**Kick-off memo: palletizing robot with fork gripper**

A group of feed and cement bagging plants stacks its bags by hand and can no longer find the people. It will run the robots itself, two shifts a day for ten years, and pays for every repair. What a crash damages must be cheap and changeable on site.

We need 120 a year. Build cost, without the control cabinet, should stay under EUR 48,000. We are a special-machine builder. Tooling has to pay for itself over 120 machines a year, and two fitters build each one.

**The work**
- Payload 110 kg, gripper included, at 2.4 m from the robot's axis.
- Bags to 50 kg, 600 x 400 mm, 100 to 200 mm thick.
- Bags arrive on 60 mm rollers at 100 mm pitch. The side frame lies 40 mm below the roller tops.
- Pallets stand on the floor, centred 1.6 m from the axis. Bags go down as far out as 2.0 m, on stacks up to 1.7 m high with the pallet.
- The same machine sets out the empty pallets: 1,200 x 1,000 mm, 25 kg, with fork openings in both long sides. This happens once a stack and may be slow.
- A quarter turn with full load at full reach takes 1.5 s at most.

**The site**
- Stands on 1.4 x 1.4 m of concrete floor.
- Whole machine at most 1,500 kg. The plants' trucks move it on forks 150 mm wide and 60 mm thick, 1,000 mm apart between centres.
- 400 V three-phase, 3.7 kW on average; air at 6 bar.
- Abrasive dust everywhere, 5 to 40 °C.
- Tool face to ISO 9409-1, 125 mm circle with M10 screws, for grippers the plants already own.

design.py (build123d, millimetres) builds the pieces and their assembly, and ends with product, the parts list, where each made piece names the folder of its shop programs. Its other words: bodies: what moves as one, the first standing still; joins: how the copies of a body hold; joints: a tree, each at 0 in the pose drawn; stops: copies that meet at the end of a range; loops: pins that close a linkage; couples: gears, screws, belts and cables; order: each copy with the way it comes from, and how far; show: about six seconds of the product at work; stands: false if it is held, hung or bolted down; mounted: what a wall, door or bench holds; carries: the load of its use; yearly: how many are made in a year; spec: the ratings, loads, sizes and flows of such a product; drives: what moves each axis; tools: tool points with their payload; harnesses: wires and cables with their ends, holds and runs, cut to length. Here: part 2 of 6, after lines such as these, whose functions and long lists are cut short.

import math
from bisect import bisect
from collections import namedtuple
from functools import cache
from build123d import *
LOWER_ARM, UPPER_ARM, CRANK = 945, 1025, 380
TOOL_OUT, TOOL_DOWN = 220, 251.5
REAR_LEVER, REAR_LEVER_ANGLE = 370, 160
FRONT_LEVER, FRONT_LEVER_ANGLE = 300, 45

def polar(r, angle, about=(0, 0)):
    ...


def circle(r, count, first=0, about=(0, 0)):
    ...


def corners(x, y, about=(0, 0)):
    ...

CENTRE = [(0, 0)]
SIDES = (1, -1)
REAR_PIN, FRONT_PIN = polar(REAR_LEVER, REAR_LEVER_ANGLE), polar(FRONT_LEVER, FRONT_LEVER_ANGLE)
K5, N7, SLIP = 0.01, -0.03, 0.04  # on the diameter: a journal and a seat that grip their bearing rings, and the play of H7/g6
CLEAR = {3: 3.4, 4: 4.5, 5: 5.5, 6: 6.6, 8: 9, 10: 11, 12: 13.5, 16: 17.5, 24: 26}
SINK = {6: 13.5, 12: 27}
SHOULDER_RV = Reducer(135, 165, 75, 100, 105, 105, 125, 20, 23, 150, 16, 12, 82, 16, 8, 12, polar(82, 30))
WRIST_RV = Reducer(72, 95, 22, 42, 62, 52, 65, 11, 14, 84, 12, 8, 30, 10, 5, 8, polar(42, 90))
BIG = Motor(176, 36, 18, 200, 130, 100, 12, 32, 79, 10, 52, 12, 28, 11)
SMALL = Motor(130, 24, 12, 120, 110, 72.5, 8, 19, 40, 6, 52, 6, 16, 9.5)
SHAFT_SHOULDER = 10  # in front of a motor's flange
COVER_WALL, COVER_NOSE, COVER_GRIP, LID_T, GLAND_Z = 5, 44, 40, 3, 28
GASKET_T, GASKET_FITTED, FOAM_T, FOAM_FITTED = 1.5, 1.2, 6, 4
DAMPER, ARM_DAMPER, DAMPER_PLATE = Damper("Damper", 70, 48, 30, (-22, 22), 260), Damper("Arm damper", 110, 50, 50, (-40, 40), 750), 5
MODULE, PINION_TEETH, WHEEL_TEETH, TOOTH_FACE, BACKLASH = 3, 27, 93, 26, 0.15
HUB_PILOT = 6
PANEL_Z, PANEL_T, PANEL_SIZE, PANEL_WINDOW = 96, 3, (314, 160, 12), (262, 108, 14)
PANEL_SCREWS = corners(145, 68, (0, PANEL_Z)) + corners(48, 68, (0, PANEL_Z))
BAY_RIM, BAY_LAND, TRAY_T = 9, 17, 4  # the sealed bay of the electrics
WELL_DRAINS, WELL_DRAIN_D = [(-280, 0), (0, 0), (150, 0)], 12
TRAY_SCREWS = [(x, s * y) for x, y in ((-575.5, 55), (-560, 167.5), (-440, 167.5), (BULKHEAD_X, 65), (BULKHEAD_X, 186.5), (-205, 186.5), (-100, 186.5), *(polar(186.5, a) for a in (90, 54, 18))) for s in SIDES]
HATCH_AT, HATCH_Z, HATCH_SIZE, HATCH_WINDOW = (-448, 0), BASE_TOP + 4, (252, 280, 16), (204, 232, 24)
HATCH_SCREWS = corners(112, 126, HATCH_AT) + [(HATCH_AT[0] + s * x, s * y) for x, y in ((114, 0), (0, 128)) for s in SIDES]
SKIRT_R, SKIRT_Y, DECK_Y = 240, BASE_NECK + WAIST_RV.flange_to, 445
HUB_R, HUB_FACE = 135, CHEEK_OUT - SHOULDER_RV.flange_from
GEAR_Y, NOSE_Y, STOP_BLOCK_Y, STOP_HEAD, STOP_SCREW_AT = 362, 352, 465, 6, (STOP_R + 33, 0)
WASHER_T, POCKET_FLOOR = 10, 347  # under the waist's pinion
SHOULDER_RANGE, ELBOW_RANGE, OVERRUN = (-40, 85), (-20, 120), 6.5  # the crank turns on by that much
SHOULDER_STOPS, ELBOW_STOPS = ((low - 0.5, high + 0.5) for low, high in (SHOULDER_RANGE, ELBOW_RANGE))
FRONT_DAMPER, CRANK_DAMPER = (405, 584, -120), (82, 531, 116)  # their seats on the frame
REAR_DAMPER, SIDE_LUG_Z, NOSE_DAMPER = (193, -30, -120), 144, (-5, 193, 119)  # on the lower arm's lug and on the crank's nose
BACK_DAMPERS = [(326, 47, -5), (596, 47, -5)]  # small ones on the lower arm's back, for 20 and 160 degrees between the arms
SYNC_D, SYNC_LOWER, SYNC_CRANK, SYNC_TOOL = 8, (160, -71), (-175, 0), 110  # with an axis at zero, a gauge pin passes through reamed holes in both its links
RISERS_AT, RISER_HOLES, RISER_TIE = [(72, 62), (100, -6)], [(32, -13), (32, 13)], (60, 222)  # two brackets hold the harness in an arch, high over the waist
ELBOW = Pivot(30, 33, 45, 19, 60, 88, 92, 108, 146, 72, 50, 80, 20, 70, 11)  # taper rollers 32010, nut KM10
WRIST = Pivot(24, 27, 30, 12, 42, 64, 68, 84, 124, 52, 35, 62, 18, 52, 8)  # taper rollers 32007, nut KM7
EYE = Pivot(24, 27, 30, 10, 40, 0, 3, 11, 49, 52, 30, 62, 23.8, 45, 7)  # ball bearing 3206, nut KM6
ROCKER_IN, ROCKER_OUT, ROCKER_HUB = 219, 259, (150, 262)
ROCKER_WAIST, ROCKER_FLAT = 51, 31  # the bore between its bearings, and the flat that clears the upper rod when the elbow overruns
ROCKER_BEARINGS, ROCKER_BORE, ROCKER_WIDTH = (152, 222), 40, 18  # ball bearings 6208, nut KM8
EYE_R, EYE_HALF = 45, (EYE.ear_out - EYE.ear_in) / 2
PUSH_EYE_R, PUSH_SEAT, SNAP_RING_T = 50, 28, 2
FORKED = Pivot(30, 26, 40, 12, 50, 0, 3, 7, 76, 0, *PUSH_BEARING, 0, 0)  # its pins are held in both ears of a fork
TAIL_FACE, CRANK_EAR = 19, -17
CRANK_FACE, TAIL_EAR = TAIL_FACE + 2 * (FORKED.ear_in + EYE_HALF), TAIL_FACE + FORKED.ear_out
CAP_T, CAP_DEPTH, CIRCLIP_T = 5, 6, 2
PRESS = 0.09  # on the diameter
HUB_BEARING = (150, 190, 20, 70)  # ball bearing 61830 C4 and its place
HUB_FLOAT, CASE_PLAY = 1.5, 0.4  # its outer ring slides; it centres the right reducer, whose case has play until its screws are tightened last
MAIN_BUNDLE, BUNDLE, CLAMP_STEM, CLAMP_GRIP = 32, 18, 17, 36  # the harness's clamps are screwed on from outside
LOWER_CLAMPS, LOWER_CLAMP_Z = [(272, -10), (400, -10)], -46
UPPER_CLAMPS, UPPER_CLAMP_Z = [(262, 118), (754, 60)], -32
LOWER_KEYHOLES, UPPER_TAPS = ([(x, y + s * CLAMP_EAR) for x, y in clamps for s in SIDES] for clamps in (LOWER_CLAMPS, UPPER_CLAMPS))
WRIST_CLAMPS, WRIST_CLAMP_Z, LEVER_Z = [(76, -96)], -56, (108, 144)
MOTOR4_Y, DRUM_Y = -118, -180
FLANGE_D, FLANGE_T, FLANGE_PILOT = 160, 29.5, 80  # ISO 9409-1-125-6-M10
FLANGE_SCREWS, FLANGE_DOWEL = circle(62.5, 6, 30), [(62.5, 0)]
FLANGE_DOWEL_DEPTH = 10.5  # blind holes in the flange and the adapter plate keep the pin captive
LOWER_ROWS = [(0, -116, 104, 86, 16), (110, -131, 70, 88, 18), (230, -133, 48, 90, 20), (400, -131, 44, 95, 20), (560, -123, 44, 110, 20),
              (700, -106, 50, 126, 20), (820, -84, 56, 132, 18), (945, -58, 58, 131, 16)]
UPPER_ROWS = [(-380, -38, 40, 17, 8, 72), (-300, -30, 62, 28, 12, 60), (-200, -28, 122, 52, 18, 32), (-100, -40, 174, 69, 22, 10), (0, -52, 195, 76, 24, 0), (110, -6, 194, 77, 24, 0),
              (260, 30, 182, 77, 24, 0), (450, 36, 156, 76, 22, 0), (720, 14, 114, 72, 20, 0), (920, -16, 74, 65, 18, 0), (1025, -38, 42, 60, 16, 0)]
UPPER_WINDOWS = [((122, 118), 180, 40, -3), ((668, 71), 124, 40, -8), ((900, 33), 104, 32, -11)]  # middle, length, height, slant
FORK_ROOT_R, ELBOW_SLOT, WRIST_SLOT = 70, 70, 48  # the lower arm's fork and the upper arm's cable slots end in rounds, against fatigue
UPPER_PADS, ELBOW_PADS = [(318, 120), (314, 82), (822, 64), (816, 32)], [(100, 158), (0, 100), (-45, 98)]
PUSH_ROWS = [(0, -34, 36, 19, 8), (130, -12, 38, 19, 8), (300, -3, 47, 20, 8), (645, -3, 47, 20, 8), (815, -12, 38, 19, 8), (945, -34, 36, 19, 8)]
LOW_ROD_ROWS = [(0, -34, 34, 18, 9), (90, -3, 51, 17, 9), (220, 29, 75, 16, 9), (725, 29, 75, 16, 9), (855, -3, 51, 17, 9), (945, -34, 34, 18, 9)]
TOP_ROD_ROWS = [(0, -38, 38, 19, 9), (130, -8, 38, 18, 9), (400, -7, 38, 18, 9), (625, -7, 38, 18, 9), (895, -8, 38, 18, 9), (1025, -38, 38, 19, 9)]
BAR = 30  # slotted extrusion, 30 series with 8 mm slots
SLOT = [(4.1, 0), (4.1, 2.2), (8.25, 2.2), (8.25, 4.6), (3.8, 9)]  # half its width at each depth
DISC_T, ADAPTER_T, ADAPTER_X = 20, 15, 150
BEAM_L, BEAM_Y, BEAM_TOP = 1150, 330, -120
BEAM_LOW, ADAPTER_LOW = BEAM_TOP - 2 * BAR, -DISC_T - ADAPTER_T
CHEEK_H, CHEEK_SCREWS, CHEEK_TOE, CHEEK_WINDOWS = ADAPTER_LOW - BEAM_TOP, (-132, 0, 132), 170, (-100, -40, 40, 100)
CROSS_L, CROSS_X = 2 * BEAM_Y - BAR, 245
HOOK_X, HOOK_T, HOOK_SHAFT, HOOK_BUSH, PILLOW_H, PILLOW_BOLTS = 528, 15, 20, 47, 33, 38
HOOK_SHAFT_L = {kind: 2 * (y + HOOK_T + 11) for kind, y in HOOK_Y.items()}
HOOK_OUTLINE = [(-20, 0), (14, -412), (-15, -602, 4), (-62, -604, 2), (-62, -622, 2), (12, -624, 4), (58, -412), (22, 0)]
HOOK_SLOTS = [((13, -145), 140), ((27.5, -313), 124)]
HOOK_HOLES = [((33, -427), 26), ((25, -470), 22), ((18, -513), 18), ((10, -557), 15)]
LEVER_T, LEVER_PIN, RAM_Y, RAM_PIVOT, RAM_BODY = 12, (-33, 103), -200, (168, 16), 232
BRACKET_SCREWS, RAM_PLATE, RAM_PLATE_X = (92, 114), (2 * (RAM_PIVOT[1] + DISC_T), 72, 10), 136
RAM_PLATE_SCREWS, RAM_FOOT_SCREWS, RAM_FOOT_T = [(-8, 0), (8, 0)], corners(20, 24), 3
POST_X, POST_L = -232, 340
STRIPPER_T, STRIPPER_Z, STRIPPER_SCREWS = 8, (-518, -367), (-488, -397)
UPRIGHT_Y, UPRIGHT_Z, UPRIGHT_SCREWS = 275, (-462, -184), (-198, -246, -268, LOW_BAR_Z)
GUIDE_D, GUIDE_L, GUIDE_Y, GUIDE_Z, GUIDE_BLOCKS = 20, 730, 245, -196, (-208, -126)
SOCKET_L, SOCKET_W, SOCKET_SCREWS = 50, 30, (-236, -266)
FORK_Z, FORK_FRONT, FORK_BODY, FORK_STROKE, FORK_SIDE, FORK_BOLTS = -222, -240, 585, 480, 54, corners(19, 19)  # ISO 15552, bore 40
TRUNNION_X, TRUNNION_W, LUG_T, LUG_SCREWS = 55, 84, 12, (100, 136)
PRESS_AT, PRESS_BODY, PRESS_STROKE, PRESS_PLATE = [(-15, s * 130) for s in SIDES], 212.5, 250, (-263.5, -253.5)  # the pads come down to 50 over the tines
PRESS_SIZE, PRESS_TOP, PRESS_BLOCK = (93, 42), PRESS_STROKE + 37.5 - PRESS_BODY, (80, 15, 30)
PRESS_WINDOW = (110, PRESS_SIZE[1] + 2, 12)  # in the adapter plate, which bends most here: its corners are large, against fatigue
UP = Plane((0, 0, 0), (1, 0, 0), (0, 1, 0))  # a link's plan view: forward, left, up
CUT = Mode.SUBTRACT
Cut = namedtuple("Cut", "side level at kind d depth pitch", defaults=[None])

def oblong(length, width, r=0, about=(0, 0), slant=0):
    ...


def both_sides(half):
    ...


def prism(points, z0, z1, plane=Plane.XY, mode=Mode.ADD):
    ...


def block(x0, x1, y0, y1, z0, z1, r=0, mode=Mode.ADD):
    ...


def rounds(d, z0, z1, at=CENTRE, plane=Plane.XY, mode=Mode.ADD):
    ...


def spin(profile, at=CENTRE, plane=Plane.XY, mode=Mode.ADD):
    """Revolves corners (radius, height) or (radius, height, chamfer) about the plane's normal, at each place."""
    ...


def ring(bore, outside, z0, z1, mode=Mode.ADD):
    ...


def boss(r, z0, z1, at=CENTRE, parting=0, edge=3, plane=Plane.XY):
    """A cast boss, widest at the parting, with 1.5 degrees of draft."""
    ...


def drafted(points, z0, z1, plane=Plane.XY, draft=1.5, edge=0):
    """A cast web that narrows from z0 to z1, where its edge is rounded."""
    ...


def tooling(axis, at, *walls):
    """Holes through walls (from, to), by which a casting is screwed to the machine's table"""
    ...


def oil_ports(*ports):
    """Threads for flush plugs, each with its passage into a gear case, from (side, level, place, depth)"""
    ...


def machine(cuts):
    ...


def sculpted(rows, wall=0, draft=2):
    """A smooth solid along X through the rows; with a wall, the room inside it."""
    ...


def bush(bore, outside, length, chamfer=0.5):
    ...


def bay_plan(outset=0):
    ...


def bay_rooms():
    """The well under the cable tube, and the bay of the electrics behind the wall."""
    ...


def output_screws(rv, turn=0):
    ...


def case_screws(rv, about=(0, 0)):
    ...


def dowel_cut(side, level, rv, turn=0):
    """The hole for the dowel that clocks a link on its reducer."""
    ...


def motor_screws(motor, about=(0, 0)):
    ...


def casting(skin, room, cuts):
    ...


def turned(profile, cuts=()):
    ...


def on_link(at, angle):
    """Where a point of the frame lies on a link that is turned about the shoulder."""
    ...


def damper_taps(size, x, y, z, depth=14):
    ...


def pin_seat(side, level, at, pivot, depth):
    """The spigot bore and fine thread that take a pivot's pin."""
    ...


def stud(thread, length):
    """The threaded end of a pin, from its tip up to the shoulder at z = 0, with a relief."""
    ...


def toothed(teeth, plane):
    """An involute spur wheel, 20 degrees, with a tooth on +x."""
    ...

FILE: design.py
def key_height(motor):
    return motor.shaft / 2 + 3.3  # DIN 6885


PINION_TIP, PINION_LENGTH = MODULE * (PINION_TEETH + 2) / 2, DECK_Y - SHAFT_SHOULDER - GEAR_Y
WAIST_PINION = [(17, 0), (PINION_TIP, 0), (PINION_TIP, TOOTH_FACE), (28, TOOTH_FACE), (28, PINION_LENGTH - 1), (27, PINION_LENGTH), (BIG.shaft / 2 + 0.4, PINION_LENGTH),
                (BIG.shaft / 2, PINION_LENGTH - 0.4), (BIG.shaft / 2, 1)]
PINION_WASHER = [(0, 0), (20, 0), (21, 1), (21, WASHER_T - 0.5), (20.5, WASHER_T), (0, WASHER_T)]


def make_waist_pinion():  # case-hardened, with ground bore, seat and flanks
    with BuildPart() as p:
        spin(WAIST_PINION)
        ring(60, 100, 0, TOOTH_FACE, CUT)
        extrude(toothed(PINION_TEETH, Plane.XY) - Face(Wire.make_circle(25)), TOOTH_FACE, dir=(0, 0, 1))
        block(0, key_height(BIG), -BIG.key / 2, BIG.key / 2, 0, PINION_LENGTH, mode=CUT)
    return p.part


def countersink(m, thickness, at):
    """Holes for countersunk screws whose heads lie at z = 0."""
    spin([(0, 0), (SINK[m] / 2, 0), (CLEAR[m] / 2, (SINK[m] - CLEAR[m]) / 2), (CLEAR[m] / 2, thickness), (0, thickness)], at, mode=CUT)


def make_pinion_washer():  # a screw in the shaft's end draws it up, and the pinion against the shaft's shoulder
    with BuildPart() as p:
        spin(PINION_WASHER)
        countersink(BIG.centre_m, WASHER_T, CENTRE)
    return p.part


# ---------------------------------------------------------------- arms and linkage
def ear_cuts(at, pivot):
    """Bearing and seal seats in both ears of a fork."""
    return [cut for side, s in (("+Z", 1), ("-Z", -1)) for cut in (
        Cut(side, s * pivot.ear_out, at, "bore", pivot.outer + N7, pivot.ear_out - pivot.seat),
        Cut(side, s * pivot.seat, at, "bore", pivot.seal, pivot.seat - pivot.ear_in + 1))]


def hub_cuts(side, s, depth):
    """Pilot, threads and dowel for a shoulder reducer's output."""
    return [Cut(side, s * (HUB_FACE + HUB_PILOT), CENTRE, "bore", 2 * SHOULDER_RV.carrier, HUB_PILOT), Cut(side, s * HUB_FACE, output_screws(SHOULDER_RV), "tap", 16, depth),
            dowel_cut(side, s * HUB_FACE, SHOULDER_RV, 60 * (1 - s))]


def clamp_cuts(at, outside, seat):
    """The counterbored hole for a harness clamp's screw, in a left wall."""
    return [Cut("-Z", outside, at, "sink", 14, seat - CLAMP_GRIP - outside), Cut("-Z", seat - CLAMP_GRIP, at, "drill", CLEAR[6], CLAMP_GRIP + 1)]


def fork_cuts(side, outside, face):
    """The seats of a push rod pin, in line through both ears."""
    return [Cut(side, outside, TAIL_AT, "bore", FORKED.collar, abs(face - outside)), *pin_seat(side, face, TAIL_AT, FORKED, 41)]


ELBOW_AT, WRIST_AT, TAIL_AT = [(LOWER_ARM, 0)], [(UPPER_ARM, 0)], [(-CRANK, 0)]
LOWER_ARM_FACES = [("+Z", ELBOW.ear_out), ("+Z", 92), ("-Z", -ELBOW.ear_out), ("-Z", -HUB_FACE - HUB_PILOT)]
LOWER_ARM_CUTS = [*ear_cuts(ELBOW_AT, ELBOW), *hub_cuts("-Z", -1, 48), Cut("+Z", 92, CENTRE, "bore", HUB_BEARING[1] + SLIP, 92 - HUB_BEARING[3] + HUB_FLOAT),
                  *clamp_cuts(LOWER_CLAMPS, -98, LOWER_CLAMP_Z), Cut("-Z", -SIDE_LUG_Z, [SYNC_LOWER], "ream", SYNC_D, 20),
                  damper_taps(ARM_DAMPER, *REAR_DAMPER), *(damper_taps(DAMPER, *at, 19) for at in BACK_DAMPERS),
                  *tooling("Z", [*LOWER_KEYHOLES, (330, -90), (720, 10)], (134, 66), (-134, -66))]
SCOOP = Plane((612, -118, 0), (0, 0, 1), (*polar(1, 29), 0))  # the hollow in the front that the folded upper arm lies in
# The lug on the left side: its front meets the damper on the frame, and its back carries the other.
LUG_FRONT = [on_link((FRONT_DAMPER[0] - s * ARM_DAMPER.length / 2, FRONT_DAMPER[1] + ARM_DAMPER.height), 90 - SHOULDER_STOPS[1]) for s in SIDES]
LUG_END = REAR_DAMPER[0] + ARM_DAMPER.length / 2
SIDE_LUG = [(*LUG_FRONT[0], 2), (*LUG_FRONT[1], 3), (204, -74, 20), (LUG_END, -52, 6), (LUG_END, REAR_DAMPER[1]), (110, REAR_DAMPER[1]), (80, -100)]


def elbow_gap(wall=0):
    with BuildPart() as p:
        prism(oblong(2 * ELBOW.ear_in - 4 + 2 * wall, 400 + 2 * wall, 55 + wall, (0, 200)), -80, 420, SCOOP)
    return p.part


@cache
def lower_arm_skin():
    with BuildPart() as p:
        prism(SIDE_LUG, -70, -SIDE_LUG_Z)
        rounds(2 * HUB_R + 14, -SIDE_LUG_Z, -HUB_FACE, mode=CUT)
        add(sculpted(LOWER_ROWS, draft=4))
        boss(HUB_R + 3, -HUB_FACE - HUB_PILOT, 0, edge=0)
        boss(112, -10, 92)
        boss(66, -137, 137, ELBOW_AT, edge=6)
        boss(55, -ELBOW.ear_out, ELBOW.ear_out, ELBOW_AT, edge=2)
        add(sculpted([(x, front - 2.5, front + 9, 4, 2) for x, front, *_ in LOWER_ROWS], draft=8))  # the ridge along the parting
        for x, y, z in BACK_DAMPERS:
            prism(oblong(DAMPER.length + 8, DAMPER.width + 8, 6, (x, -z)), 36, y, UP)
    return p.part


@cache
def lower_arm_room():
    with BuildPart() as p:
        add(sculpted([(40, -122, 92, 87, 17), *LOWER_ROWS[1:-1], (860, -76, 57, 132, 18)], 14, 4))
        prism([(700, -150), (900, -150), (900, 150), (700, 150), (700, 116), (790, 80), (870, 80), (870, -80), (790, -80), (700, -116)], -150, 150, UP, CUT)
        add(elbow_gap(13), mode=CUT)
        rounds(244, -100, 100, mode=CUT)
        rounds(264, -100, -16, mode=CUT)
        rounds(28, -100, LOWER_CLAMP_Z, LOWER_CLAMPS, mode=CUT)
        add(elbow_gap())
        prism([(720, 90), (720, 21), (815, 2, 20), (830, -150), (1050, -150), (1050, 90)], -ELBOW.ear_in, ELBOW.ear_in)  # the fork
        prism(oblong(400, 84, 28, (-115, 0)), -190, 190, Plane((0, 0, 0), (*polar(1, -14), 0), (*polar(1, 76), 0)))  # cable slot between the hub's plates
        prism(oblong(164, 76, 26, (-28, 0)), 40, 140, Plane.YZ)
        prism(oblong(160, 2 * ELBOW.ear_in, FORK_ROOT_R, (720, 0)), 4, 100, UP)  # the notches that the harness bends over, in the back and in the hollow
        prism(strap((852, 0), (880, 0), 150), -90, 100, UP)
        spin([(0, -98), (116, -98, 8), (118, -30), (0, -30)])
        rounds(176, 30, 110)
        rounds(112, -150, -80)
        prism([(452, -68, 16), (666, -54, 16), (666, 2, 16), (452, -2, 16)], -160, 160)  # side windows
    return p.part


def make_lower_arm():
    return casting(lower_arm_skin(), lower_arm_room(), LOWER_ARM_CUTS)


UPPER_ARM_FACES = [(side, s * z) for side, s in (("+Z", 1), ("-Z", -1)) for z in (ELBOW.hub, WRIST.hub)] + [("+Z", TAIL_EAR)]
UPPER_ARM_SEATS = [*[cut for side, s in (("+Z", 1), ("-Z", -1)) for cut in pin_seat(side, s * ELBOW.hub, CENTRE, ELBOW, 60) + pin_seat(side, s * WRIST.hub, WRIST_AT, WRIST, 46)],
                   *fork_cuts("+Z", TAIL_EAR, TAIL_FACE), *clamp_cuts(UPPER_CLAMPS, -80, UPPER_CLAMP_Z)]
UPPER_ARM_CUTS = [*UPPER_ARM_SEATS, Cut("+Z", 78, UPPER_TAPS, "tap", 10, 24), Cut("-Z", -78, UPPER_TAPS, "tap", 10, 24), Cut("-Z", -82, UPPER_PADS, "tap", 10, 32)]


def rod_gap(s):
    """The gap of a fork, in which the push rod swings on the side s."""
    return [(x - CRANK, s * y, r) for x, y, r in ((-70, -90, 0), (40, -90, 0), (58, -20, 20), (140, 24, 20), (230, 60, 0), (230, 90, 0), (-70, 90, 0))]


@cache
def upper_arm_skin():
    with BuildPart() as p:
        add(sculpted(UPPER_ROWS))
        boss(63, -ELBOW.hub, ELBOW.hub)
        boss(49, -WRIST.hub, WRIST.hub, WRIST_AT, edge=3)
        boss(PUSH_EYE_R, -37, TAIL_EAR, TAIL_AT)
        boss(11, -80, -60, ELBOW_PADS, edge=2)
        boss(15, -82, -64, UPPER_PADS, edge=3)  # pads for the user's equipment
    return p.part


@cache
def upper_arm_room():
    with BuildPart() as p:
        add(sculpted([(-300, -30, 58, 26, 12, 60), *UPPER_ROWS[2:-1], (968, -21, 50, 63, 17, 0)], 11))
        prism([(-320, 80), (-280, 80), (-280, 11), (-236, -13), (-140, -13), (-40, -24), (-40, -60), (-320, -60)], -100, 100, mode=CUT)  # a thick floor from the tail to the hubs
        prism(rod_gap(-1), TAIL_FACE, CRANK_FACE)
        rounds(116, -100, 100, mode=CUT)
        rounds(26, -100, UPPER_CLAMP_Z, UPPER_CLAMPS, mode=CUT)
        prism(strap((-120, 0), (150, 0), ELBOW_SLOT), -90, 85, UP)  # the cables cross the elbow at its axis
        prism(oblong(150, 96, 45, (150, 0)), -60, 70, UP)
        prism(strap((962, 0), (1080, 0), WRIST_SLOT), -70, 110, UP)  # the cables leave through the wrist pivot
        prism(both_sides([(930, 44), (968, 44), (982, 20)]), -8, 44, UP)
        prism(oblong(135, 72, 28, (790, 0)), 70, 160, UP)  # top window
        for middle, length, height, slant in UPPER_WINDOWS:
            prism(oblong(length, height, 14, middle, slant), -110, 110)
    return p.part


def make_upper_arm():
    return casting(upper_arm_skin(), upper_arm_room(), UPPER_ARM_CUTS)


CRANK_PARTING = 112
CRANK_FACES = [("+Z", HUB_FACE + HUB_PILOT), ("-Z", CRANK_EAR), ("-Z", 96)]
CRANK_CUTS = [*hub_cuts("+Z", 1, 42), *fork_cuts("-Z", CRANK_EAR, CRANK_FACE), Cut("-Z", 96, CENTRE, "bore", 100, 35), Cut("+Z", 133, [SYNC_CRANK], "ream", SYNC_D, 20),
              Cut("+X", NOSE_DAMPER[0], [(NOSE_DAMPER[1] + u, NOSE_DAMPER[2]) for u in ARM_DAMPER.screws], "tap", 6, 14),
              *tooling("Z", [(-165, -60), (-165, 50), (-225, 42)], (134, 98))]
CRANK_WEB = [(-30, 92), (-CRANK, 44), (-CRANK, -44), (-275, -67), (-180, -105, 8), (-30, -120)]  # its lower edge meets the damper on the frame
NOSE_END = NOSE_DAMPER[1] + ARM_DAMPER.length / 2
CRANK_NOSE = [(NOSE_DAMPER[0] - 4, 110), (NOSE_DAMPER[0] - 4, NOSE_END - 2), (-34, NOSE_END - 2, 12), (-104, 70)]  # carries the damper for the other end: 150 MPa at 75 kN
CRANK_FORK = [(-CRANK, 0), (*polar(52.5, 71, *TAIL_AT), 5), (-262, 15, 14), (-238, -70, 14), (-CRANK, -43, 5)]  # its upper edge meets the damper on the lower arm


@cache
def crank_skin():
    with BuildPart() as p:
        boss(HUB_R, 96, HUB_FACE + HUB_PILOT, parting=CRANK_PARTING)
        for z in (99, 133):
            add(drafted(CRANK_WEB, CRANK_PARTING, z, edge=4))
        for z in (98, 134):
            add(drafted(CRANK_NOSE, CRANK_PARTING, z, edge=3))
        block(NOSE_DAMPER[0] - 12, NOSE_DAMPER[0], 120, NOSE_END, 97, 135)
        boss(PUSH_EYE_R + 3, CRANK_EAR, 134, TAIL_AT, CRANK_PARTING)
        add(drafted(CRANK_FORK, CRANK_PARTING, CRANK_EAR + 3))
    return p.part


def crank_room():
    with BuildPart() as p:
        prism(rod_gap(1), TAIL_FACE, CRANK_FACE)
    return p.part


def make_crank():
    return casting(crank_skin(), crank_room(), CRANK_CUTS)


HUB_SEAT, HUB_CLIP = (HUB_BEARING[0] + 2 * K5) / 2, 2.5
HUB_JOURNAL = [(36, 60), (74, 60), (HUB_SEAT, 61), (HUB_SEAT, 67.4), (73.7, 67.4), (73.7, 70), (HUB_SEAT, 70), (HUB_SEAT, 90), (79, 90), (79, 96),
               (50 + PRESS / 2, 96), (50 + PRESS / 2, 124), (49.2, 126), (36, 126), (35, 125), (35, 61)]


def make_hub_journal():
    return turned(HUB_JOURNAL)


ROD_FACES = [("+Z", EYE_HALF), ("-Z", -EYE_HALF)]


def eye_cuts(side, at):
    s, deep = 1 if side == "+Z" else -1, EYE.ear_out - EYE.seat
    return [Cut(side, s * EYE_HALF, at, "bore", EYE.outer + N7, deep), Cut(side, s * (EYE_HALF - deep), at, "bore", EYE.seal, 2 * EYE_HALF - deep + 1),
            Cut(side, s * (EYE_HALF - deep + EYE.width + CIRCLIP_T + 0.1), at, "groove", EYE.outer + 3, CIRCLIP_T + 0.1)]  # DIN 472


PUSH_ROD_CUTS = [*(Cut(side, level, CENTRE + ELBOW_AT, "sink", 78, EYE_HALF - PUSH_SEAT / 2) for side, level in ROD_FACES), Cut("+Z", PUSH_SEAT / 2, CENTRE + ELBOW_AT, "bore", FORKED.outer + N7, PUSH_SEAT + 1),
                 *tooling("Z", [(90, 8), (LOWER_ARM - 90, 8)], (EYE_HALF, -EYE_HALF))]
LOWER_ROD_CUTS = eye_cuts("+Z", CENTRE + ELBOW_AT)
UPPER_ROD_CUTS = eye_cuts("-Z", CENTRE) + eye_cuts("+Z", WRIST_AT)


def rod_skin(rows, eye=EYE_R, flute=0):
    """A rod between two eyes; a flute of this length on each side gives it an I section."""
    length, (_, low, high, half, _) = rows[-1][0], rows[2]
    with BuildPart() as p:
        add(sculpted(rows))
        boss(eye, -EYE_HALF, EYE_HALF, [(0, 0), (length, 0)])
        for s in SIDES * bool(flute):
            add(drafted(oblong(flute, 26, 12, (length / 2, (low + high) / 2)), s * (half + 3), s * (half - 5), draft=25), mode=CUT)
    return p.part


LOW_FLUTE, TOP_FLUTE = 480, 780


def make_push_rod():
    return casting(rod_skin(PUSH_ROWS, PUSH_EYE_R), None, PUSH_ROD_CUTS)


def make_lower_rod():
    return casting(rod_skin(LOW_ROD_ROWS, flute=LOW_FLUTE), None, LOWER_ROD_CUTS)


def make_upper_rod():
    return casting(rod_skin(TOP_ROD_ROWS, flute=TOP_FLUTE), None, UPPER_ROD_CUTS)


ROCKER_MID = (ROCKER_IN + ROCKER_OUT) / 2
ROCKER_FACES = [("+Z", ROCKER_HUB[1]), ("+Z", ROCKER_OUT), ("-Z", ROCKER_HUB[0]), ("-Z", ROCKER_IN)]
ROCKER_CUTS = [Cut("+Z", ROCKER_HUB[1], CENTRE, "bore", ELBOW.outer + N7, ROCKER_HUB[1] - ROCKER_BEARINGS[1]),
               Cut("-Z", ROCKER_HUB[0], CENTRE, "bore", ELBOW.outer + N7, ROCKER_BEARINGS[0] + ROCKER_WIDTH - ROCKER_HUB[0]),
               Cut("-Z", ROCKER_BEARINGS[0] + ROCKER_WIDTH, CENTRE, "sink", ROCKER_WAIST, ROCKER_BEARINGS[1] - ROCKER_BEARINGS[0] - ROCKER_WIDTH + 1),
               *pin_seat("+Z", ROCKER_OUT, [REAR_PIN], EYE, 46), *pin_seat("-Z", ROCKER_IN, [FRONT_PIN], EYE, 46),
               *tooling("Z", [polar(r, a) for lever, a in ((REAR_LEVER, REAR_LEVER_ANGLE), (FRONT_LEVER, FRONT_LEVER_ANGLE)) for r in (90, lever - 80)], (ROCKER_OUT, ROCKER_IN))]


@cache
def rocker_skin():
    with BuildPart() as p:
        boss(53, *ROCKER_HUB, parting=ROCKER_MID)
        boss(43, ROCKER_IN, ROCKER_OUT, [REAR_PIN, FRONT_PIN], ROCKER_MID)
        for a, b, width, half in (((0, 0), REAR_PIN, 54, 16), ((0, 0), FRONT_PIN, 58, 17), (REAR_PIN, FRONT_PIN, 40, 14)):
            run = Vector(*b) - Vector(*a)
            strut = oblong(run.length, width, 0, ((a[0] + b[0]) / 2, (a[1] + b[1]) / 2), math.degrees(math.atan2(run.Y, run.X)))
            for s in SIDES:
                add(drafted(strut, ROCKER_MID, ROCKER_MID + s * half, draft=3, edge=6))
    return p.part


def rocker_room():
    middle, turn = ROCKER_IN - EYE.ear_in - EYE_HALF, 90 - ELBOW_STOPS[1] - OVERRUN
    with BuildPart() as p:
        prism([(x, middle + z, r) for x, z, r in both_sides([(70, 24, 0), (ROCKER_FLAT, 19, 9)])], -60, 60, Plane((0, 0, 0), (*polar(1, turn), 0), (*polar(1, turn - 90), 0)))
    return p.part


def make_rocker():
    return casting(rocker_skin(), rocker_room(), ROCKER_CUTS)


def pin_root(pivot):
    """A pivot pin from its thread, over spigot and seal collar, to the bearing journal; z = 0 is the face that it is screwed against."""
    collar_end = pivot.seat - pivot.hub - (pivot != EYE)
    spigot = pivot.spigot / 2 - 0.015
    return [*[(r, z - pivot.spigot_length) for r, z in stud(pivot.thread, pivot.thread_length)], (spigot - 0.6, -pivot.spigot_length), (spigot, 1 - pivot.spigot_length), (spigot, 0),
            (pivot.collar / 2, 0), (pivot.collar / 2, collar_end - 1), (pivot.collar / 2 - 0.5, collar_end), ((pivot.bore + K5) / 2, collar_end)]


def nut_end(d, start, end):
    """The thread for a lock nut that bears at start, with a relief under the bearing."""
    r = d / 2
    return [(r + K5 / 2, start - 3), (r - 1.2, start - 3), (r - 1.2, start), (r, start), (r, end - 1.2), (r - 1.2, end)]


def nut_span(pivot):
    start = pivot.seat + pivot.width - pivot.hub
    return start, start + pivot.nut_width + 2


def pin_profile(pivot):
    return pin_root(pivot) + nut_end(pivot.bore, *nut_span(pivot)) + [(0, nut_span(pivot)[1])]


ELBOW_KEY, WRIST_KEY, ROD_KEY, KEY_DEPTH = 22, 19, 17, 14


def key_cuts(profile, key):
    return [Cut("+Z", profile[-1][1], CENTRE, "sink", key - 0.2, KEY_DEPTH + 4)]


def socket_pin(profile, key):
    with BuildPart() as p:
        spin(profile)
        machine(key_cuts(profile, key))
        prism(hexagon(key), profile[-1][1] - KEY_DEPTH, profile[-1][1], mode=CUT)
    return p.part


ROCKER_NUT = ROCKER_BEARINGS[1] + ROCKER_WIDTH - ELBOW.hub
ELBOW_PIN, WRIST_PIN, ROD_PIN = pin_profile(ELBOW), pin_profile(WRIST), pin_profile(EYE)
ROCKER_SHAFT = [*ELBOW_PIN[:-1], (22.5, nut_span(ELBOW)[1]), (22.5, ROCKER_BEARINGS[0] - ELBOW.hub), ((ROCKER_BORE + K5) / 2, ROCKER_BEARINGS[0] - ELBOW.hub),
                *nut_end(ROCKER_BORE, ROCKER_NUT, ROCKER_NUT + 11), (0, ROCKER_NUT + 11)]


def make_elbow_pin():
    return socket_pin(ELBOW_PIN, ELBOW_KEY)


def make_rocker_shaft():
    return socket_pin(ROCKER_SHAFT, ELBOW_KEY)


SPACER_L = ROCKER_BEARINGS[1] - ROCKER_BEARINGS[0] - ROCKER_WIDTH
ROCKER_SPACER = [(20.6, 0), (24, 0), (24, SPACER_L), (20.6, SPACER_L), (20.1, SPACER_L - 0.5), (20.1, 0.5)]  # leads the lock nut's force past the balls


def make_rocker_spacer():
    return turned(ROCKER_SPACER)


def make_wrist_pin():
    return socket_pin(WRIST_PIN, WRIST_KEY)


def make_rod_pin():
    return socket_pin(ROD_PIN, ROD_KEY)


# Its head slides in one ear, and clamps the bearing and a spacer against the other
PUSH_SHOULDER, PUSH_HEAD_R = FORKED.seat + FORKED.width, (FORKED.collar - SLIP) / 2
PUSH_PIN = [*pin_root(FORKED)[:8], (FORKED.spigot / 2 - 0.015, FORKED.seat), ((FORKED.bore + K5) / 2, FORKED.seat + 1), ((FORKED.bore + K5) / 2, PUSH_SHOULDER),
            (PUSH_HEAD_R - 1, PUSH_SHOULDER), (PUSH_HEAD_R, PUSH_SHOULDER + 1), (PUSH_HEAD_R, FORKED.ear_out - 1), (PUSH_HEAD_R - 1, FORKED.ear_out), (0, FORKED.ear_out)]
PUSH_SPACER = bush(FORKED.bore + 0.1, 49, FORKED.seat)


def make_push_rod_pin():
    return socket_pin(PUSH_PIN, ELBOW_KEY)


def make_push_rod_spacer():
    return turned(PUSH_SPACER)


def cap_profile(bore, outside, crown=((0, CAP_T),), depth=CAP_DEPTH):
    r = (bore + PRESS) / 2
    return [(0, 1), (r - 3.5, 1), (r - 3.5, -depth), (r - 0.5, -depth), (r, 1 - depth), (r, 0), (outside / 2, 0), (outside / 2, CAP_T - 2), (outside / 2 - 2, CAP_T), *crown]


ELBOW_CAP = cap_profile(ELBOW.outer + N7, 92, [(30, CAP_T), (27, CAP_T + 4), (0, CAP_T + 4)])
EYE_CAP, EYE_CAP_CUTS = cap_profile(EYE.outer + N7, 78), [Cut("+Z", CAP_T, CENTRE, "drill", 6, 0.6)]  # a dimple marks its centre


def make_elbow_cap():
    return turned(ELBOW_CAP)


def make_eye_cap():
    return turned(EYE_CAP, EYE_CAP_CUTS)


BRACKET_T, BRACKET_W, BRACKET_FOOT, BRACKET_H, BRACKET_HOLE, BRACKET_TIE = 3, 30, 32, 76, 20, 58
TIE_SLOTS = [BRACKET_TIE + s * 7 for s in SIDES]


def bent_angle(t, foot, height, width):
    """A strip with its foot along x and its leg up z, bent with an inside radius of its thickness."""
    prism([(foot, 0), (0, 0, 2 * t), (0, height), (t, height), (t, t, t), (foot, t)], -width / 2, width / 2, Plane.XZ)


def make_cable_bracket():
    with BuildPart() as p:
        bent_angle(BRACKET_T, BRACKET_FOOT, BRACKET_H, BRACKET_W)
        rounds(CLEAR[6], 0, BRACKET_T, [(BRACKET_HOLE, 0)], mode=CUT)
        for z in TIE_SLOTS:
            prism(oblong(12, 4, 2, (0, z)), 0, BRACKET_T, Plane.YZ, CUT)
    return p.part


RISER_T, RISER_W, RISER_FOOT, RISER_KNEE = 4, 44, 44, 40


def make_riser_bracket():
    (y, z), half = RISER_TIE, RISER_W / 2
    with BuildPart() as p:
        bent_angle(RISER_T, RISER_FOOT, RISER_KNEE, RISER_W)
        prism([(half, RISER_KNEE), (y + half, z - 25, 20), (y + half, z + 18, 8), (y - half, z + 18, 8), (y - half, z - 25, 20), (-half, RISER_KNEE)], 0, RISER_T, Plane.YZ)
        rounds(CLEAR[6], 0, RISER_T, RISER_HOLES, mode=CUT)
        for s in SIDES:
            prism(oblong(5, 16, 2.5, (y + s * 9, z)), 0, RISER_T, Plane.YZ, CUT)
    return p.part

# ---------------------------------------------------------------- wrist
TOOL_AT = (TOOL_OUT, 0)
LEVER_FACE = ROCKER_IN - EYE.ear_out - EYE.ear_in
HOLDER_SCREWS = [(194, 128), (226, 122)]
# The gripper's socket and air coupling stand on a shelf between the motor and the lever
SHELF_AT, SHELF_T, SHELF_SIZE, SHELF_SCREWS = (152, -15), 2, (38, 40, 86), [(-32, 28), (8, 28)]
TOOL_AIR_AT, TOOL_SOCKET_AT, SOCKET_HOLE = (21, -10), (21, 24), 20.3
WRIST_HOUSING_FACES = [("-Y", DRUM_Y), ("+Y", MOTOR4_Y), ("+Z", WRIST.ear_out), ("+Z", LEVER_FACE), ("-Z", -WRIST.ear_out)]
WRIST_PORTS = oil_ports(("-Z", -121, (TOOL_OUT, -131), 68))
WRIST_HOUSING_CUTS = [*WRIST_PORTS,
                      Cut("-Y", DRUM_Y, [TOOL_AT], "bore", 2 * WRIST_RV.body, 17),
                      Cut("-Y", DRUM_Y, case_screws(WRIST_RV, TOOL_AT), "tap", 8, 18),
                      Cut("+Y", MOTOR4_Y, [TOOL_AT], "bore", SMALL.spigot, 46),
                      Cut("+Y", MOTOR4_Y, motor_screws(SMALL, TOOL_AT), "tap", 8, 16),
                      *ear_cuts(CENTRE, WRIST), *pin_seat("+Z", LEVER_FACE, [FRONT_PIN], EYE, 48), Cut("-Z", LEVER_Z[0], HOLDER_SCREWS, "tap", 8, 16),
                      *clamp_cuts(WRIST_CLAMPS, -WRIST.ear_out, WRIST_CLAMP_Z), Cut("-Z", LEVER_Z[0], [(SHELF_AT[0] + u, SHELF_AT[1] - v) for u, v in SHELF_SCREWS], "tap", 6, 12),
                      Cut("+Y", MOTOR4_Y - 4, [(TOOL_OUT + SYNC_TOOL, 0)], "ream", SYNC_D, 42),
                      *tooling("Y", [(96, s * 54) for s in SIDES] + [(TOOL_OUT + SYNC_TOOL, 0)], (-120, -164)), *tooling("Z", [(30, -60), (66, -28)], (126, 68), (-126, -68))]
WRIST_ARM = [(-30, -30, 10), (26, 40, 10), (146, -106, 40), (228, -122, 9), (228, -144, 9), (92, -150, 30)]
WRIST_LEVER = [(78, -128), (78, -10), (128, 30, 60), (178, 218), (248, 205), (240, -20, 150), (275, -112, 10), (262, -142)]
LEVER_PANEL = [(96, -112, 10), (238, -122, 8), (206, -30, 120), (216, 130, 12), (178, 130, 12), (146, 16, 60), (96, -20, 10)]  # sunk in its outer face, behind a curved rib


@cache
def wrist_housing_skin():
    with BuildPart() as p:
        spin([(0, DRUM_Y), (100, DRUM_Y), (101, -152, 8), (121, -140, 4), (121, MOTOR4_Y - 4, 3), (0, MOTOR4_Y - 4)], [TOOL_AT], UP)
        prism(oblong(SMALL.side + 2, SMALL.side + 2, 10, TOOL_AT), MOTOR4_Y - 5, MOTOR4_Y, UP)
        prism([(74, -128), (200, -124), (200, -143), (92, -148, 10)], -80, 80)
        for s in SIDES:
            add(drafted(WRIST_ARM, s * (WRIST.ear_in + 4), s * (WRIST.ear_out - 6), edge=7))
            boss(52, *sorted((s * WRIST.ear_in, s * WRIST.ear_out)), edge=5)
        add(drafted([(36, -48, 9), (58, -18, 9), (140, -126, 9), (84, -132, 9)], -WRIST.ear_out, -WRIST.ear_out + 16, draft=8), mode=CUT)
        add(drafted(WRIST_LEVER, *LEVER_Z, edge=8))
        boss(46, 118, LEVER_FACE, [FRONT_PIN])
        prism(oblong(44, 44, 3, (FRONT_PIN[0], -142)), FRONT_PIN[1] + 32, FRONT_PIN[1] + 47, UP)  # it stands on this pad while the drum is bored
        add(drafted([(172, -96, 10), (240, -96, 10), (222, -20, 60), (224, 84, 10), (190, 84, 10)], LEVER_Z[0] - 1, LEVER_Z[0] + 6, draft=20), mode=CUT)
        add(drafted(LEVER_PANEL, LEVER_Z[1] + 1, LEVER_Z[1] - 5, draft=30), mode=CUT)
        prism(oblong(34, 24, 5, (TOOL_OUT, -100)), DRUM_Y + 2, -140, UP)  # a lug and two short ribs on the drum
        for y in (-174, -161):
            prism(oblong(14, 52, 3, polar(97, -42, TOOL_AT), -42), y, y + 5, UP)
        prism(oblong(30, 64, 4, (TOOL_OUT + 108, 0)), -160, MOTOR4_Y - 4, UP)  # the name plate's pad
        rounds(26, -WRIST.ear_in - 10, WRIST_CLAMP_Z, WRIST_CLAMPS)
    return p.part


def wrist_housing_room():
    with BuildPart() as p:
        spin([(0, DRUM_Y - 10), (68, DRUM_Y - 10), (67, DRUM_Y + 13), (51, DRUM_Y + 14), (51, MOTOR4_Y + 10), (0, MOTOR4_Y + 10)], [TOOL_AT], UP)
        rounds(34, 60, 114, [(104, -98)])
        rounds(40, 100, 125, [FRONT_PIN])
    return p.part


def make_wrist_housing():
    return casting(wrist_housing_skin(), wrist_housing_room(), WRIST_HOUSING_CUTS)


TOOL_FLANGE = [(0, 8), (FLANGE_PILOT / 2, 8), (FLANGE_PILOT / 2, 0.8), (FLANGE_PILOT / 2 + 0.8, 0), (FLANGE_D / 2 - 1, 0), (FLANGE_D / 2, 1), (FLANGE_D / 2, FLANGE_T + 1), (FLANGE_D / 2 - 1, FLANGE_T + 2),
               (WRIST_RV.carrier + 0.5, FLANGE_T + 2), (WRIST_RV.carrier, FLANGE_T + 1.5), (WRIST_RV.carrier, FLANGE_T), (0, FLANGE_T)]
FLANGE_DRAIN = oil_ports(("-Z", 8, (0, 0), FLANGE_T))  # the lowest point of the wrist's oil
TOOL_FLANGE_CUTS = [Cut("-Z", 8, output_screws(WRIST_RV), "sink", 17, 11), Cut("-Z", 19, output_screws(WRIST_RV), "drill", CLEAR[10], 12),
                    Cut("-Z", 0, FLANGE_SCREWS, "tap", 10, FLANGE_T + 7), Cut("-Z", 0, FLANGE_DOWEL, "ream", 10, FLANGE_DOWEL_DEPTH), dowel_cut("+Z", FLANGE_T, WRIST_RV), *FLANGE_DRAIN]


def make_tool_flange():
    return turned(TOOL_FLANGE, TOOL_FLANGE_CUTS)


HOLDER_T, HOLDER_TOP = 8, (285, 400)


def flat(points, thickness, holes=(), windows=(), cuts=()):
    """A plate from its outline, round holes (diameter, places), windows and drilled features."""
    with BuildPart() as p:
        prism(points, 0, thickness)
        for d, at in holes:
            rounds(d, 0, thickness, at, mode=CUT)
        for window in windows:
            prism(window, 0, thickness, mode=CUT)
        machine(cuts)
    return p.part


def strap(a, b, width):
    run = Vector(*b) - Vector(*a)
    return oblong(run.length + width, width, width / 2, ((a[0] + b[0]) / 2, (a[1] + b[1]) / 2), math.degrees(math.atan2(run.Y, run.X)))


def make_conduit_holder():
    x, y = HOLDER_TOP
    return flat([(170, 108, 24), (238, 92, 24), (256, 210, 200), (x + 18, y + 20, 10), (x - 12, y + 26, 10), (212, 220, 200)], HOLDER_T, [(CLEAR[8], HOLDER_SCREWS)])


def make_coupling_bracket():
    with BuildPart() as p:
        bent_angle(SHELF_T, *SHELF_SIZE)
        rounds(SOCKET_HOLE, 0, SHELF_T, [TOOL_AIR_AT, TOOL_SOCKET_AT], mode=CUT)
        rounds(CLEAR[6], 0, SHELF_T, SHELF_SCREWS, Plane.YZ, CUT)
    return p.part


# ---------------------------------------------------------------- electrics in the base
POWER_AT, SIGNAL_AT, USER_AT, AIR_AT, PANEL_EARTH = (-55, 68), (98, 122), (42, 122), (42, 68), (98, 68)
POWER_SCREWS = [(POWER_AT[0] + s * 55, POWER_AT[1]) for s in SIDES]
BOARD_T, STANDOFF, STANDOFF_D = 1.6, 20, 4.2
BRAKE_BOARD, BRAKE_BOARD_AT, BUTTONS_X, BUTTONS_Y, BUTTON_PINS = (124, 48), (-55, 122), (-36, -12, 12, 36), 12, 4.8
BUTTONS_AT = [(BRAKE_BOARD_AT[0] + x, BRAKE_BOARD_AT[1] + BUTTONS_Y) for x in BUTTONS_X]
RESOLVER_BOARD, RESOLVER_BOARD_AT = (140, 100), (-474, 58)  # board, battery and terminals lie under the hatch
BATTERY_AT, EARTH_BAR_AT, TRAY_BRACKET = (-375, 58), (-480, -106), (-430, -58)
BATTERY_FEET, EARTH_BAR_FEET = 36, 44
BATTERY_SCREWS, EARTH_BAR_SCREWS = circle(BATTERY_FEET, 2, 90, BATTERY_AT), circle(EARTH_BAR_FEET, 2, 0, EARTH_BAR_AT)


def board_screws(size, about=(0, 0)):
    return corners(size[0] / 2 - 5, size[1] / 2 - 5, about)


PANEL_CUTS = [Cut("+Z", PANEL_T, board_screws(BRAKE_BOARD, BRAKE_BOARD_AT), "drill", STANDOFF_D, 4), Cut("+Z", PANEL_T, [PANEL_EARTH], "drill", 6, 4)]
TRAY_CUTS = [Cut("+Z", TRAY_T, BATTERY_SCREWS + EARTH_BAR_SCREWS, "tap", 4, TRAY_T + 2), Cut("+Z", TRAY_T, board_screws(RESOLVER_BOARD, RESOLVER_BOARD_AT), "drill", STANDOFF_D, 4),
             Cut("+Z", TRAY_T, [TRAY_BRACKET], "drill", 6, 4)]


def make_connector_plate():
    return flat(oblong(*PANEL_SIZE, (0, PANEL_Z)), PANEL_T, [(CLEAR[6], PANEL_SCREWS), (CLEAR[4], POWER_SCREWS), (SOCKET_HOLE, [SIGNAL_AT, USER_AT, AIR_AT]), (16.3, BUTTONS_AT)],
                [oblong(92, 34, 3, POWER_AT)], PANEL_CUTS)


def make_panel_gasket():
    return flat(oblong(*PANEL_SIZE, (0, PANEL_Z)), FOAM_T, [(CLEAR[6], PANEL_SCREWS)], [oblong(*PANEL_WINDOW, (0, PANEL_Z))])


def make_bottom_cover():
    return flat(bay_plan(BAY_LAND - 1), TRAY_T, [(CLEAR[6], TRAY_SCREWS), (WELL_DRAIN_D, WELL_DRAINS)], cuts=TRAY_CUTS)


def make_bottom_gasket():
    return flat(bay_plan(BAY_LAND - 1), GASKET_T, [(CLEAR[6], TRAY_SCREWS)], bay_rooms())


def make_hatch():
    return flat(oblong(*HATCH_SIZE, HATCH_AT), LID_T, [(CLEAR[6], HATCH_SCREWS)])


def make_hatch_gasket():
    return flat(oblong(*HATCH_SIZE, HATCH_AT), GASKET_T, [(CLEAR[6], HATCH_SCREWS)], [oblong(*HATCH_WINDOW, HATCH_AT)])


def make_brake_board():
    return flat(oblong(*BRAKE_BOARD), BOARD_T, [(3.2, board_screws(BRAKE_BOARD)), (1.55, [(x + s * BUTTON_PINS / 2, BUTTONS_Y) for x in BUTTONS_X for s in SIDES])])


def make_resolver_board():
    return flat(oblong(*RESOLVER_BOARD), BOARD_T, [(3.2, board_screws(RESOLVER_BOARD))])


# ---------------------------------------------------------------- gripper
ADAPTER_DISC = [(32, 0), (FLANGE_D / 2 - 1, 0), (FLANGE_D / 2, 1), (FLANGE_D / 2, DISC_T - 1), (FLANGE_D / 2 - 1, DISC_T), (FLANGE_PILOT / 2 - 0.02, DISC_T),
                (FLANGE_PILOT / 2 - 0.02, DISC_T + 5), (FLANGE_PILOT / 2 - 1, DISC_T + 6), (32, DISC_T + 6)]
DRAIN_ACCESS = 16  # to the wrist's drain plug
ADAPTER_DISC_CUTS = [Cut("-Z", 0, FLANGE_SCREWS, "drill", CLEAR[10], DISC_T + 1), Cut("-Z", 0, FLANGE_DOWEL, "ream", 10, DISC_T + 1)]


def make_adapter_disc():
    return turned(ADAPTER_DISC, ADAPTER_DISC_CUTS)


CHEEK_SCREWS_AT = [(x, s * BEAM_Y) for s in SIDES for x in CHEEK_SCREWS]
BRACKET_SCREWS_AT = [(s * x, RAM_Y) for s in SIDES for x in BRACKET_SCREWS]
LUG_Y, BLOCK_Y = (TRUNNION_W + LUG_T) / 2, (PRESS_SIZE[1] + PRESS_BLOCK[1]) / 2
LUG_SCREWS_AT = [(x, s * LUG_Y) for s in SIDES for x in LUG_SCREWS]
BLOCK_SCREWS, PRESS_SCREWS = [(s * 32, 0) for s in SIDES], [(s * 19, PRESS_BLOCK[2] / 2) for s in SIDES]
BLOCKS_AT = [(x, y + math.copysign(BLOCK_Y, y)) for x, y in PRESS_AT]
BLOCK_SCREWS_AT = [(x + u, y) for x, y in BLOCKS_AT for u, _ in BLOCK_SCREWS]
ADAPTER_PLATE_CUTS = [Cut("+Z", ADAPTER_T, at, kind, d, ADAPTER_T + 1) for at, kind, d in (
    ([(SYNC_TOOL, 0)], "ream", SYNC_D), (CHEEK_SCREWS_AT + BRACKET_SCREWS_AT + LUG_SCREWS_AT, "drill", CLEAR[8]), (BLOCK_SCREWS_AT, "drill", CLEAR[6]),
    (FLANGE_SCREWS, "drill", CLEAR[10]))] + [Cut("+Z", ADAPTER_T, FLANGE_DOWEL, "ream", 10, FLANGE_DOWEL_DEPTH)]


def make_adapter_plate():
    windows = [*(oblong(length, width, 20, (0, y)) for length, width, y in ((220, 110, 245), (150, 110, -245))), oblong(44, 130, 20, (-104, 0)), *(oblong(44, 84, 20, (104, s * 120)) for s in SIDES),
               *(oblong(*PRESS_WINDOW, at) for at in PRESS_AT)]
    return flat(oblong(2 * ADAPTER_X, 2 * BEAM_Y + ADAPTER_T, 3), ADAPTER_T, [(DRAIN_ACCESS, CENTRE)], windows, ADAPTER_PLATE_CUTS)


PRESS_BLOCK_CUTS = [Cut("+Z", PRESS_BLOCK[2], BLOCK_SCREWS, "tap", 6, 17), Cut("+Y", PRESS_BLOCK[1] / 2, [(x, -z) for x, z in PRESS_SCREWS], "drill", CLEAR[6], PRESS_BLOCK[1] + 1)]


def make_press_block():
    return flat(oblong(*PRESS_BLOCK[:2]), PRESS_BLOCK[2], cuts=PRESS_BLOCK_CUTS)


CYLINDER_LUG_CUTS = [Cut("+Y", ADAPTER_LOW, [(x, -LUG_T / 2) for x in LUG_SCREWS], "tap", 8, 18), Cut("+Z", LUG_T, [(TRUNNION_X, FORK_Z)], "drill", CLEAR[10], LUG_T + 1)]


def make_cylinder_lug():  # two hold the fork's cylinder at its middle, on its axis: 20 MPa at 750 N
    return flat([(ADAPTER_X, ADAPTER_LOW), (LUG_SCREWS[0] - 14, ADAPTER_LOW), (TRUNNION_X - 20, FORK_Z - 16, 12), (TRUNNION_X + 14, FORK_Z - 16, 12), (ADAPTER_X, ADAPTER_LOW - 28, 20)], LUG_T,
                windows=[oblong(110, 24, 12, (96, -118), 70)], cuts=CYLINDER_LUG_CUTS)


CHEEK_TOES = [(s * CHEEK_TOE, -ADAPTER_T / 2) for s in SIDES]
ADAPTER_CHEEK_CUTS = [Cut("+Y", CHEEK_H, [(x, -ADAPTER_T / 2) for x in CHEEK_SCREWS], "tap", 8, 18), Cut("+Y", 26, CHEEK_TOES, "sink", 11, 18), Cut("-Y", 0, CHEEK_TOES, "drill", CLEAR[6], 9)]


def make_adapter_cheek():
    half = [(196, 0), (196, 5), (ADAPTER_X, 16, 36), (ADAPTER_X, CHEEK_H)]
    return flat(half + [(-p[0], *p[1:]) for p in reversed(half)], ADAPTER_T, windows=[oblong(27, 66, 13.5, (x, 41)) for x in CHEEK_WINDOWS], cuts=ADAPTER_CHEEK_CUTS)


def extrusion(cells, length, cuts=()):
    """Slotted profile along z, one or two cells wide in x."""
    middles = [((k - (cells - 1) / 2) * BAR, 0) for k in range(cells)]
    slot = [(w, BAR / 2 - z) for w, z in SLOT] + [(-w, BAR / 2 - z) for w, z in reversed(SLOT)]
    mouths = [(m, a) for m in middles for a in (0, 180)] + [(middles[0], 90), (middles[-1], -90)]
    with BuildPart() as p:
        prism(oblong(cells * BAR, BAR, 2), 0, length)
        for middle, angle in mouths:
            prism(slot, 0, length, Plane((*middle, 0), (*polar(1, angle), 0), (0, 0, 1)), CUT)
        rounds(6.8, 0, length, middles, mode=CUT)
        if cells == 2:
            prism([(4.5, -12.5), (4.5, -9.5), (9.5, -4.5), (9.5, 4.5), (4.5, 9.5), (4.5, 12.5), (-4.5, 12.5), (-4.5, 9.5), (-9.5, 4.5), (-9.5, -4.5), (-4.5, -9.5), (-4.5, -12.5)], 0, length, mode=CUT)
        machine(cuts)
    return p.part


BEAM_CUTS = [Cut("-X", -BAR, [(0, BEAM_L / 2 + POST_X)], "drill", CLEAR[8], 2 * BAR + 1)]  # for the screw into the post's core
POST_CUTS = [Cut("+Z", POST_L, CENTRE, "tap", 8, 22)]


def make_beam():
    return extrusion(2, BEAM_L, BEAM_CUTS)


def make_cross_member():
    return extrusion(2, CROSS_L)


def make_guide_bearer():
    return extrusion(1, CROSS_L)


def make_post():
    return extrusion(1, POST_L, POST_CUTS)


def make_upright():
    return extrusion(1, UPRIGHT_Z[1] - UPRIGHT_Z[0])


HOOK_CUTS = [Cut("+Z", HOOK_T, CENTRE, "bore", HOOK_BUSH, HOOK_T + 0.5)]


def hook_blank():
    with BuildPart() as p:
        prism(HOOK_OUTLINE, 0, HOOK_T)
        rounds(80, 0, HOOK_T)
        for middle, length in HOOK_SLOTS:
            prism(oblong(19, length, 9.5, middle, 4.8), 0, HOOK_T, mode=CUT)
        for middle, d in HOOK_HOLES + [((0, 0), HOOK_BUSH - 3)]:
            rounds(d, 0, HOOK_T, [middle], mode=CUT)
    return p.part


def make_hook():
    return casting(hook_blank(), None, HOOK_CUTS)


HOOK_SHAFT_CUTS = {kind: [Cut("+X", HOOK_SHAFT / 2, [(0, length / 2 - RAM_Y)], "drill", 6, HOOK_SHAFT + 1)] for kind, length in HOOK_SHAFT_L.items()}


def hook_shaft(kind):
    with BuildPart() as p:
        rounds(HOOK_SHAFT, 0, HOOK_SHAFT_L[kind])
        machine(HOOK_SHAFT_CUTS[kind])
    return p.part


def make_hook_shaft():
    return hook_shaft("Hook")


def make_datum_shaft():
    return hook_shaft("Datum")


HOOK_LEVER_CUTS = [Cut("+Z", LEVER_T, CENTRE, "ream", HOOK_SHAFT, LEVER_T + 1), Cut("+Z", LEVER_T, [LEVER_PIN], "ream", 10, LEVER_T + 1), Cut("+X", 23, [(0, LEVER_T / 2)], "drill", 6, 50)]


def make_hook_lever():
    x, y = LEVER_PIN
    return flat([(-22, -21, 17), (22, -21, 17), (22, 14, 40), (x + 10, y + 13, 11), (x - 15, y + 13, 11), (-22, 10, 40)], LEVER_T, cuts=HOOK_LEVER_CUTS)


BRACKET_FRONT = RAM_PLATE_X - RAM_PLATE[2]
CYLINDER_BRACKET_CUTS = [Cut("+X", BRACKET_FRONT, [(RAM_PIVOT[1] + z, LEVER_T / 2) for z, _ in RAM_PLATE_SCREWS], "tap", 6, 12), Cut("-Y", -DISC_T, [(x, -LEVER_T / 2) for x in BRACKET_SCREWS], "tap", 8, 17)]
CYLINDER_PLATE_CUTS = [Cut("-Z", 0, RAM_FOOT_SCREWS, "tap", 6, RAM_PLATE[2] + 2)]


def make_cylinder_bracket():
    return flat([(72, -DISC_T), (BRACKET_FRONT, -DISC_T), (BRACKET_FRONT, 36), (112, 36, 4), (72, -12, 4)], LEVER_T, cuts=CYLINDER_BRACKET_CUTS)


def make_cylinder_plate():
    with BuildPart() as p:
        prism(oblong(*RAM_PLATE[:2], 3), 0, RAM_PLATE[2])
        countersink(6, RAM_PLATE[2], RAM_PLATE_SCREWS)
        machine(CYLINDER_PLATE_CUTS)
    return p.part


CLEVIS_W = 26
CLEVIS_PIN = [(0, -30), (4.3, -30), (4.98, -29.3), (4.98, -27.35), (4, -27.35), (4, -26.3), (4.98, -26.3), (4.98, 0), (8, 0), (8, 2.5), (7.5, 3), (0, 3)]


def make_clevis_pin():
    return turned(CLEVIS_PIN)


STRIPPER_SCREWS_AT = [(s * BEAM_Y, z) for s in SIDES for z in STRIPPER_SCREWS]


def band(half, low, high, r=3):
    return oblong(2 * half, high - low, r, (0, (low + high) / 2))


def make_stripper_plate():
    return flat(band(BEAM_Y + BAR / 2, *STRIPPER_Z), STRIPPER_T, [(CLEAR[6], STRIPPER_SCREWS_AT)])


def pair(y, z):
    return [(s * y, z) for s in SIDES]


SOCKET_SCREWS_AT = [p for z in SOCKET_SCREWS for p in pair(GUIDE_Y, z)]
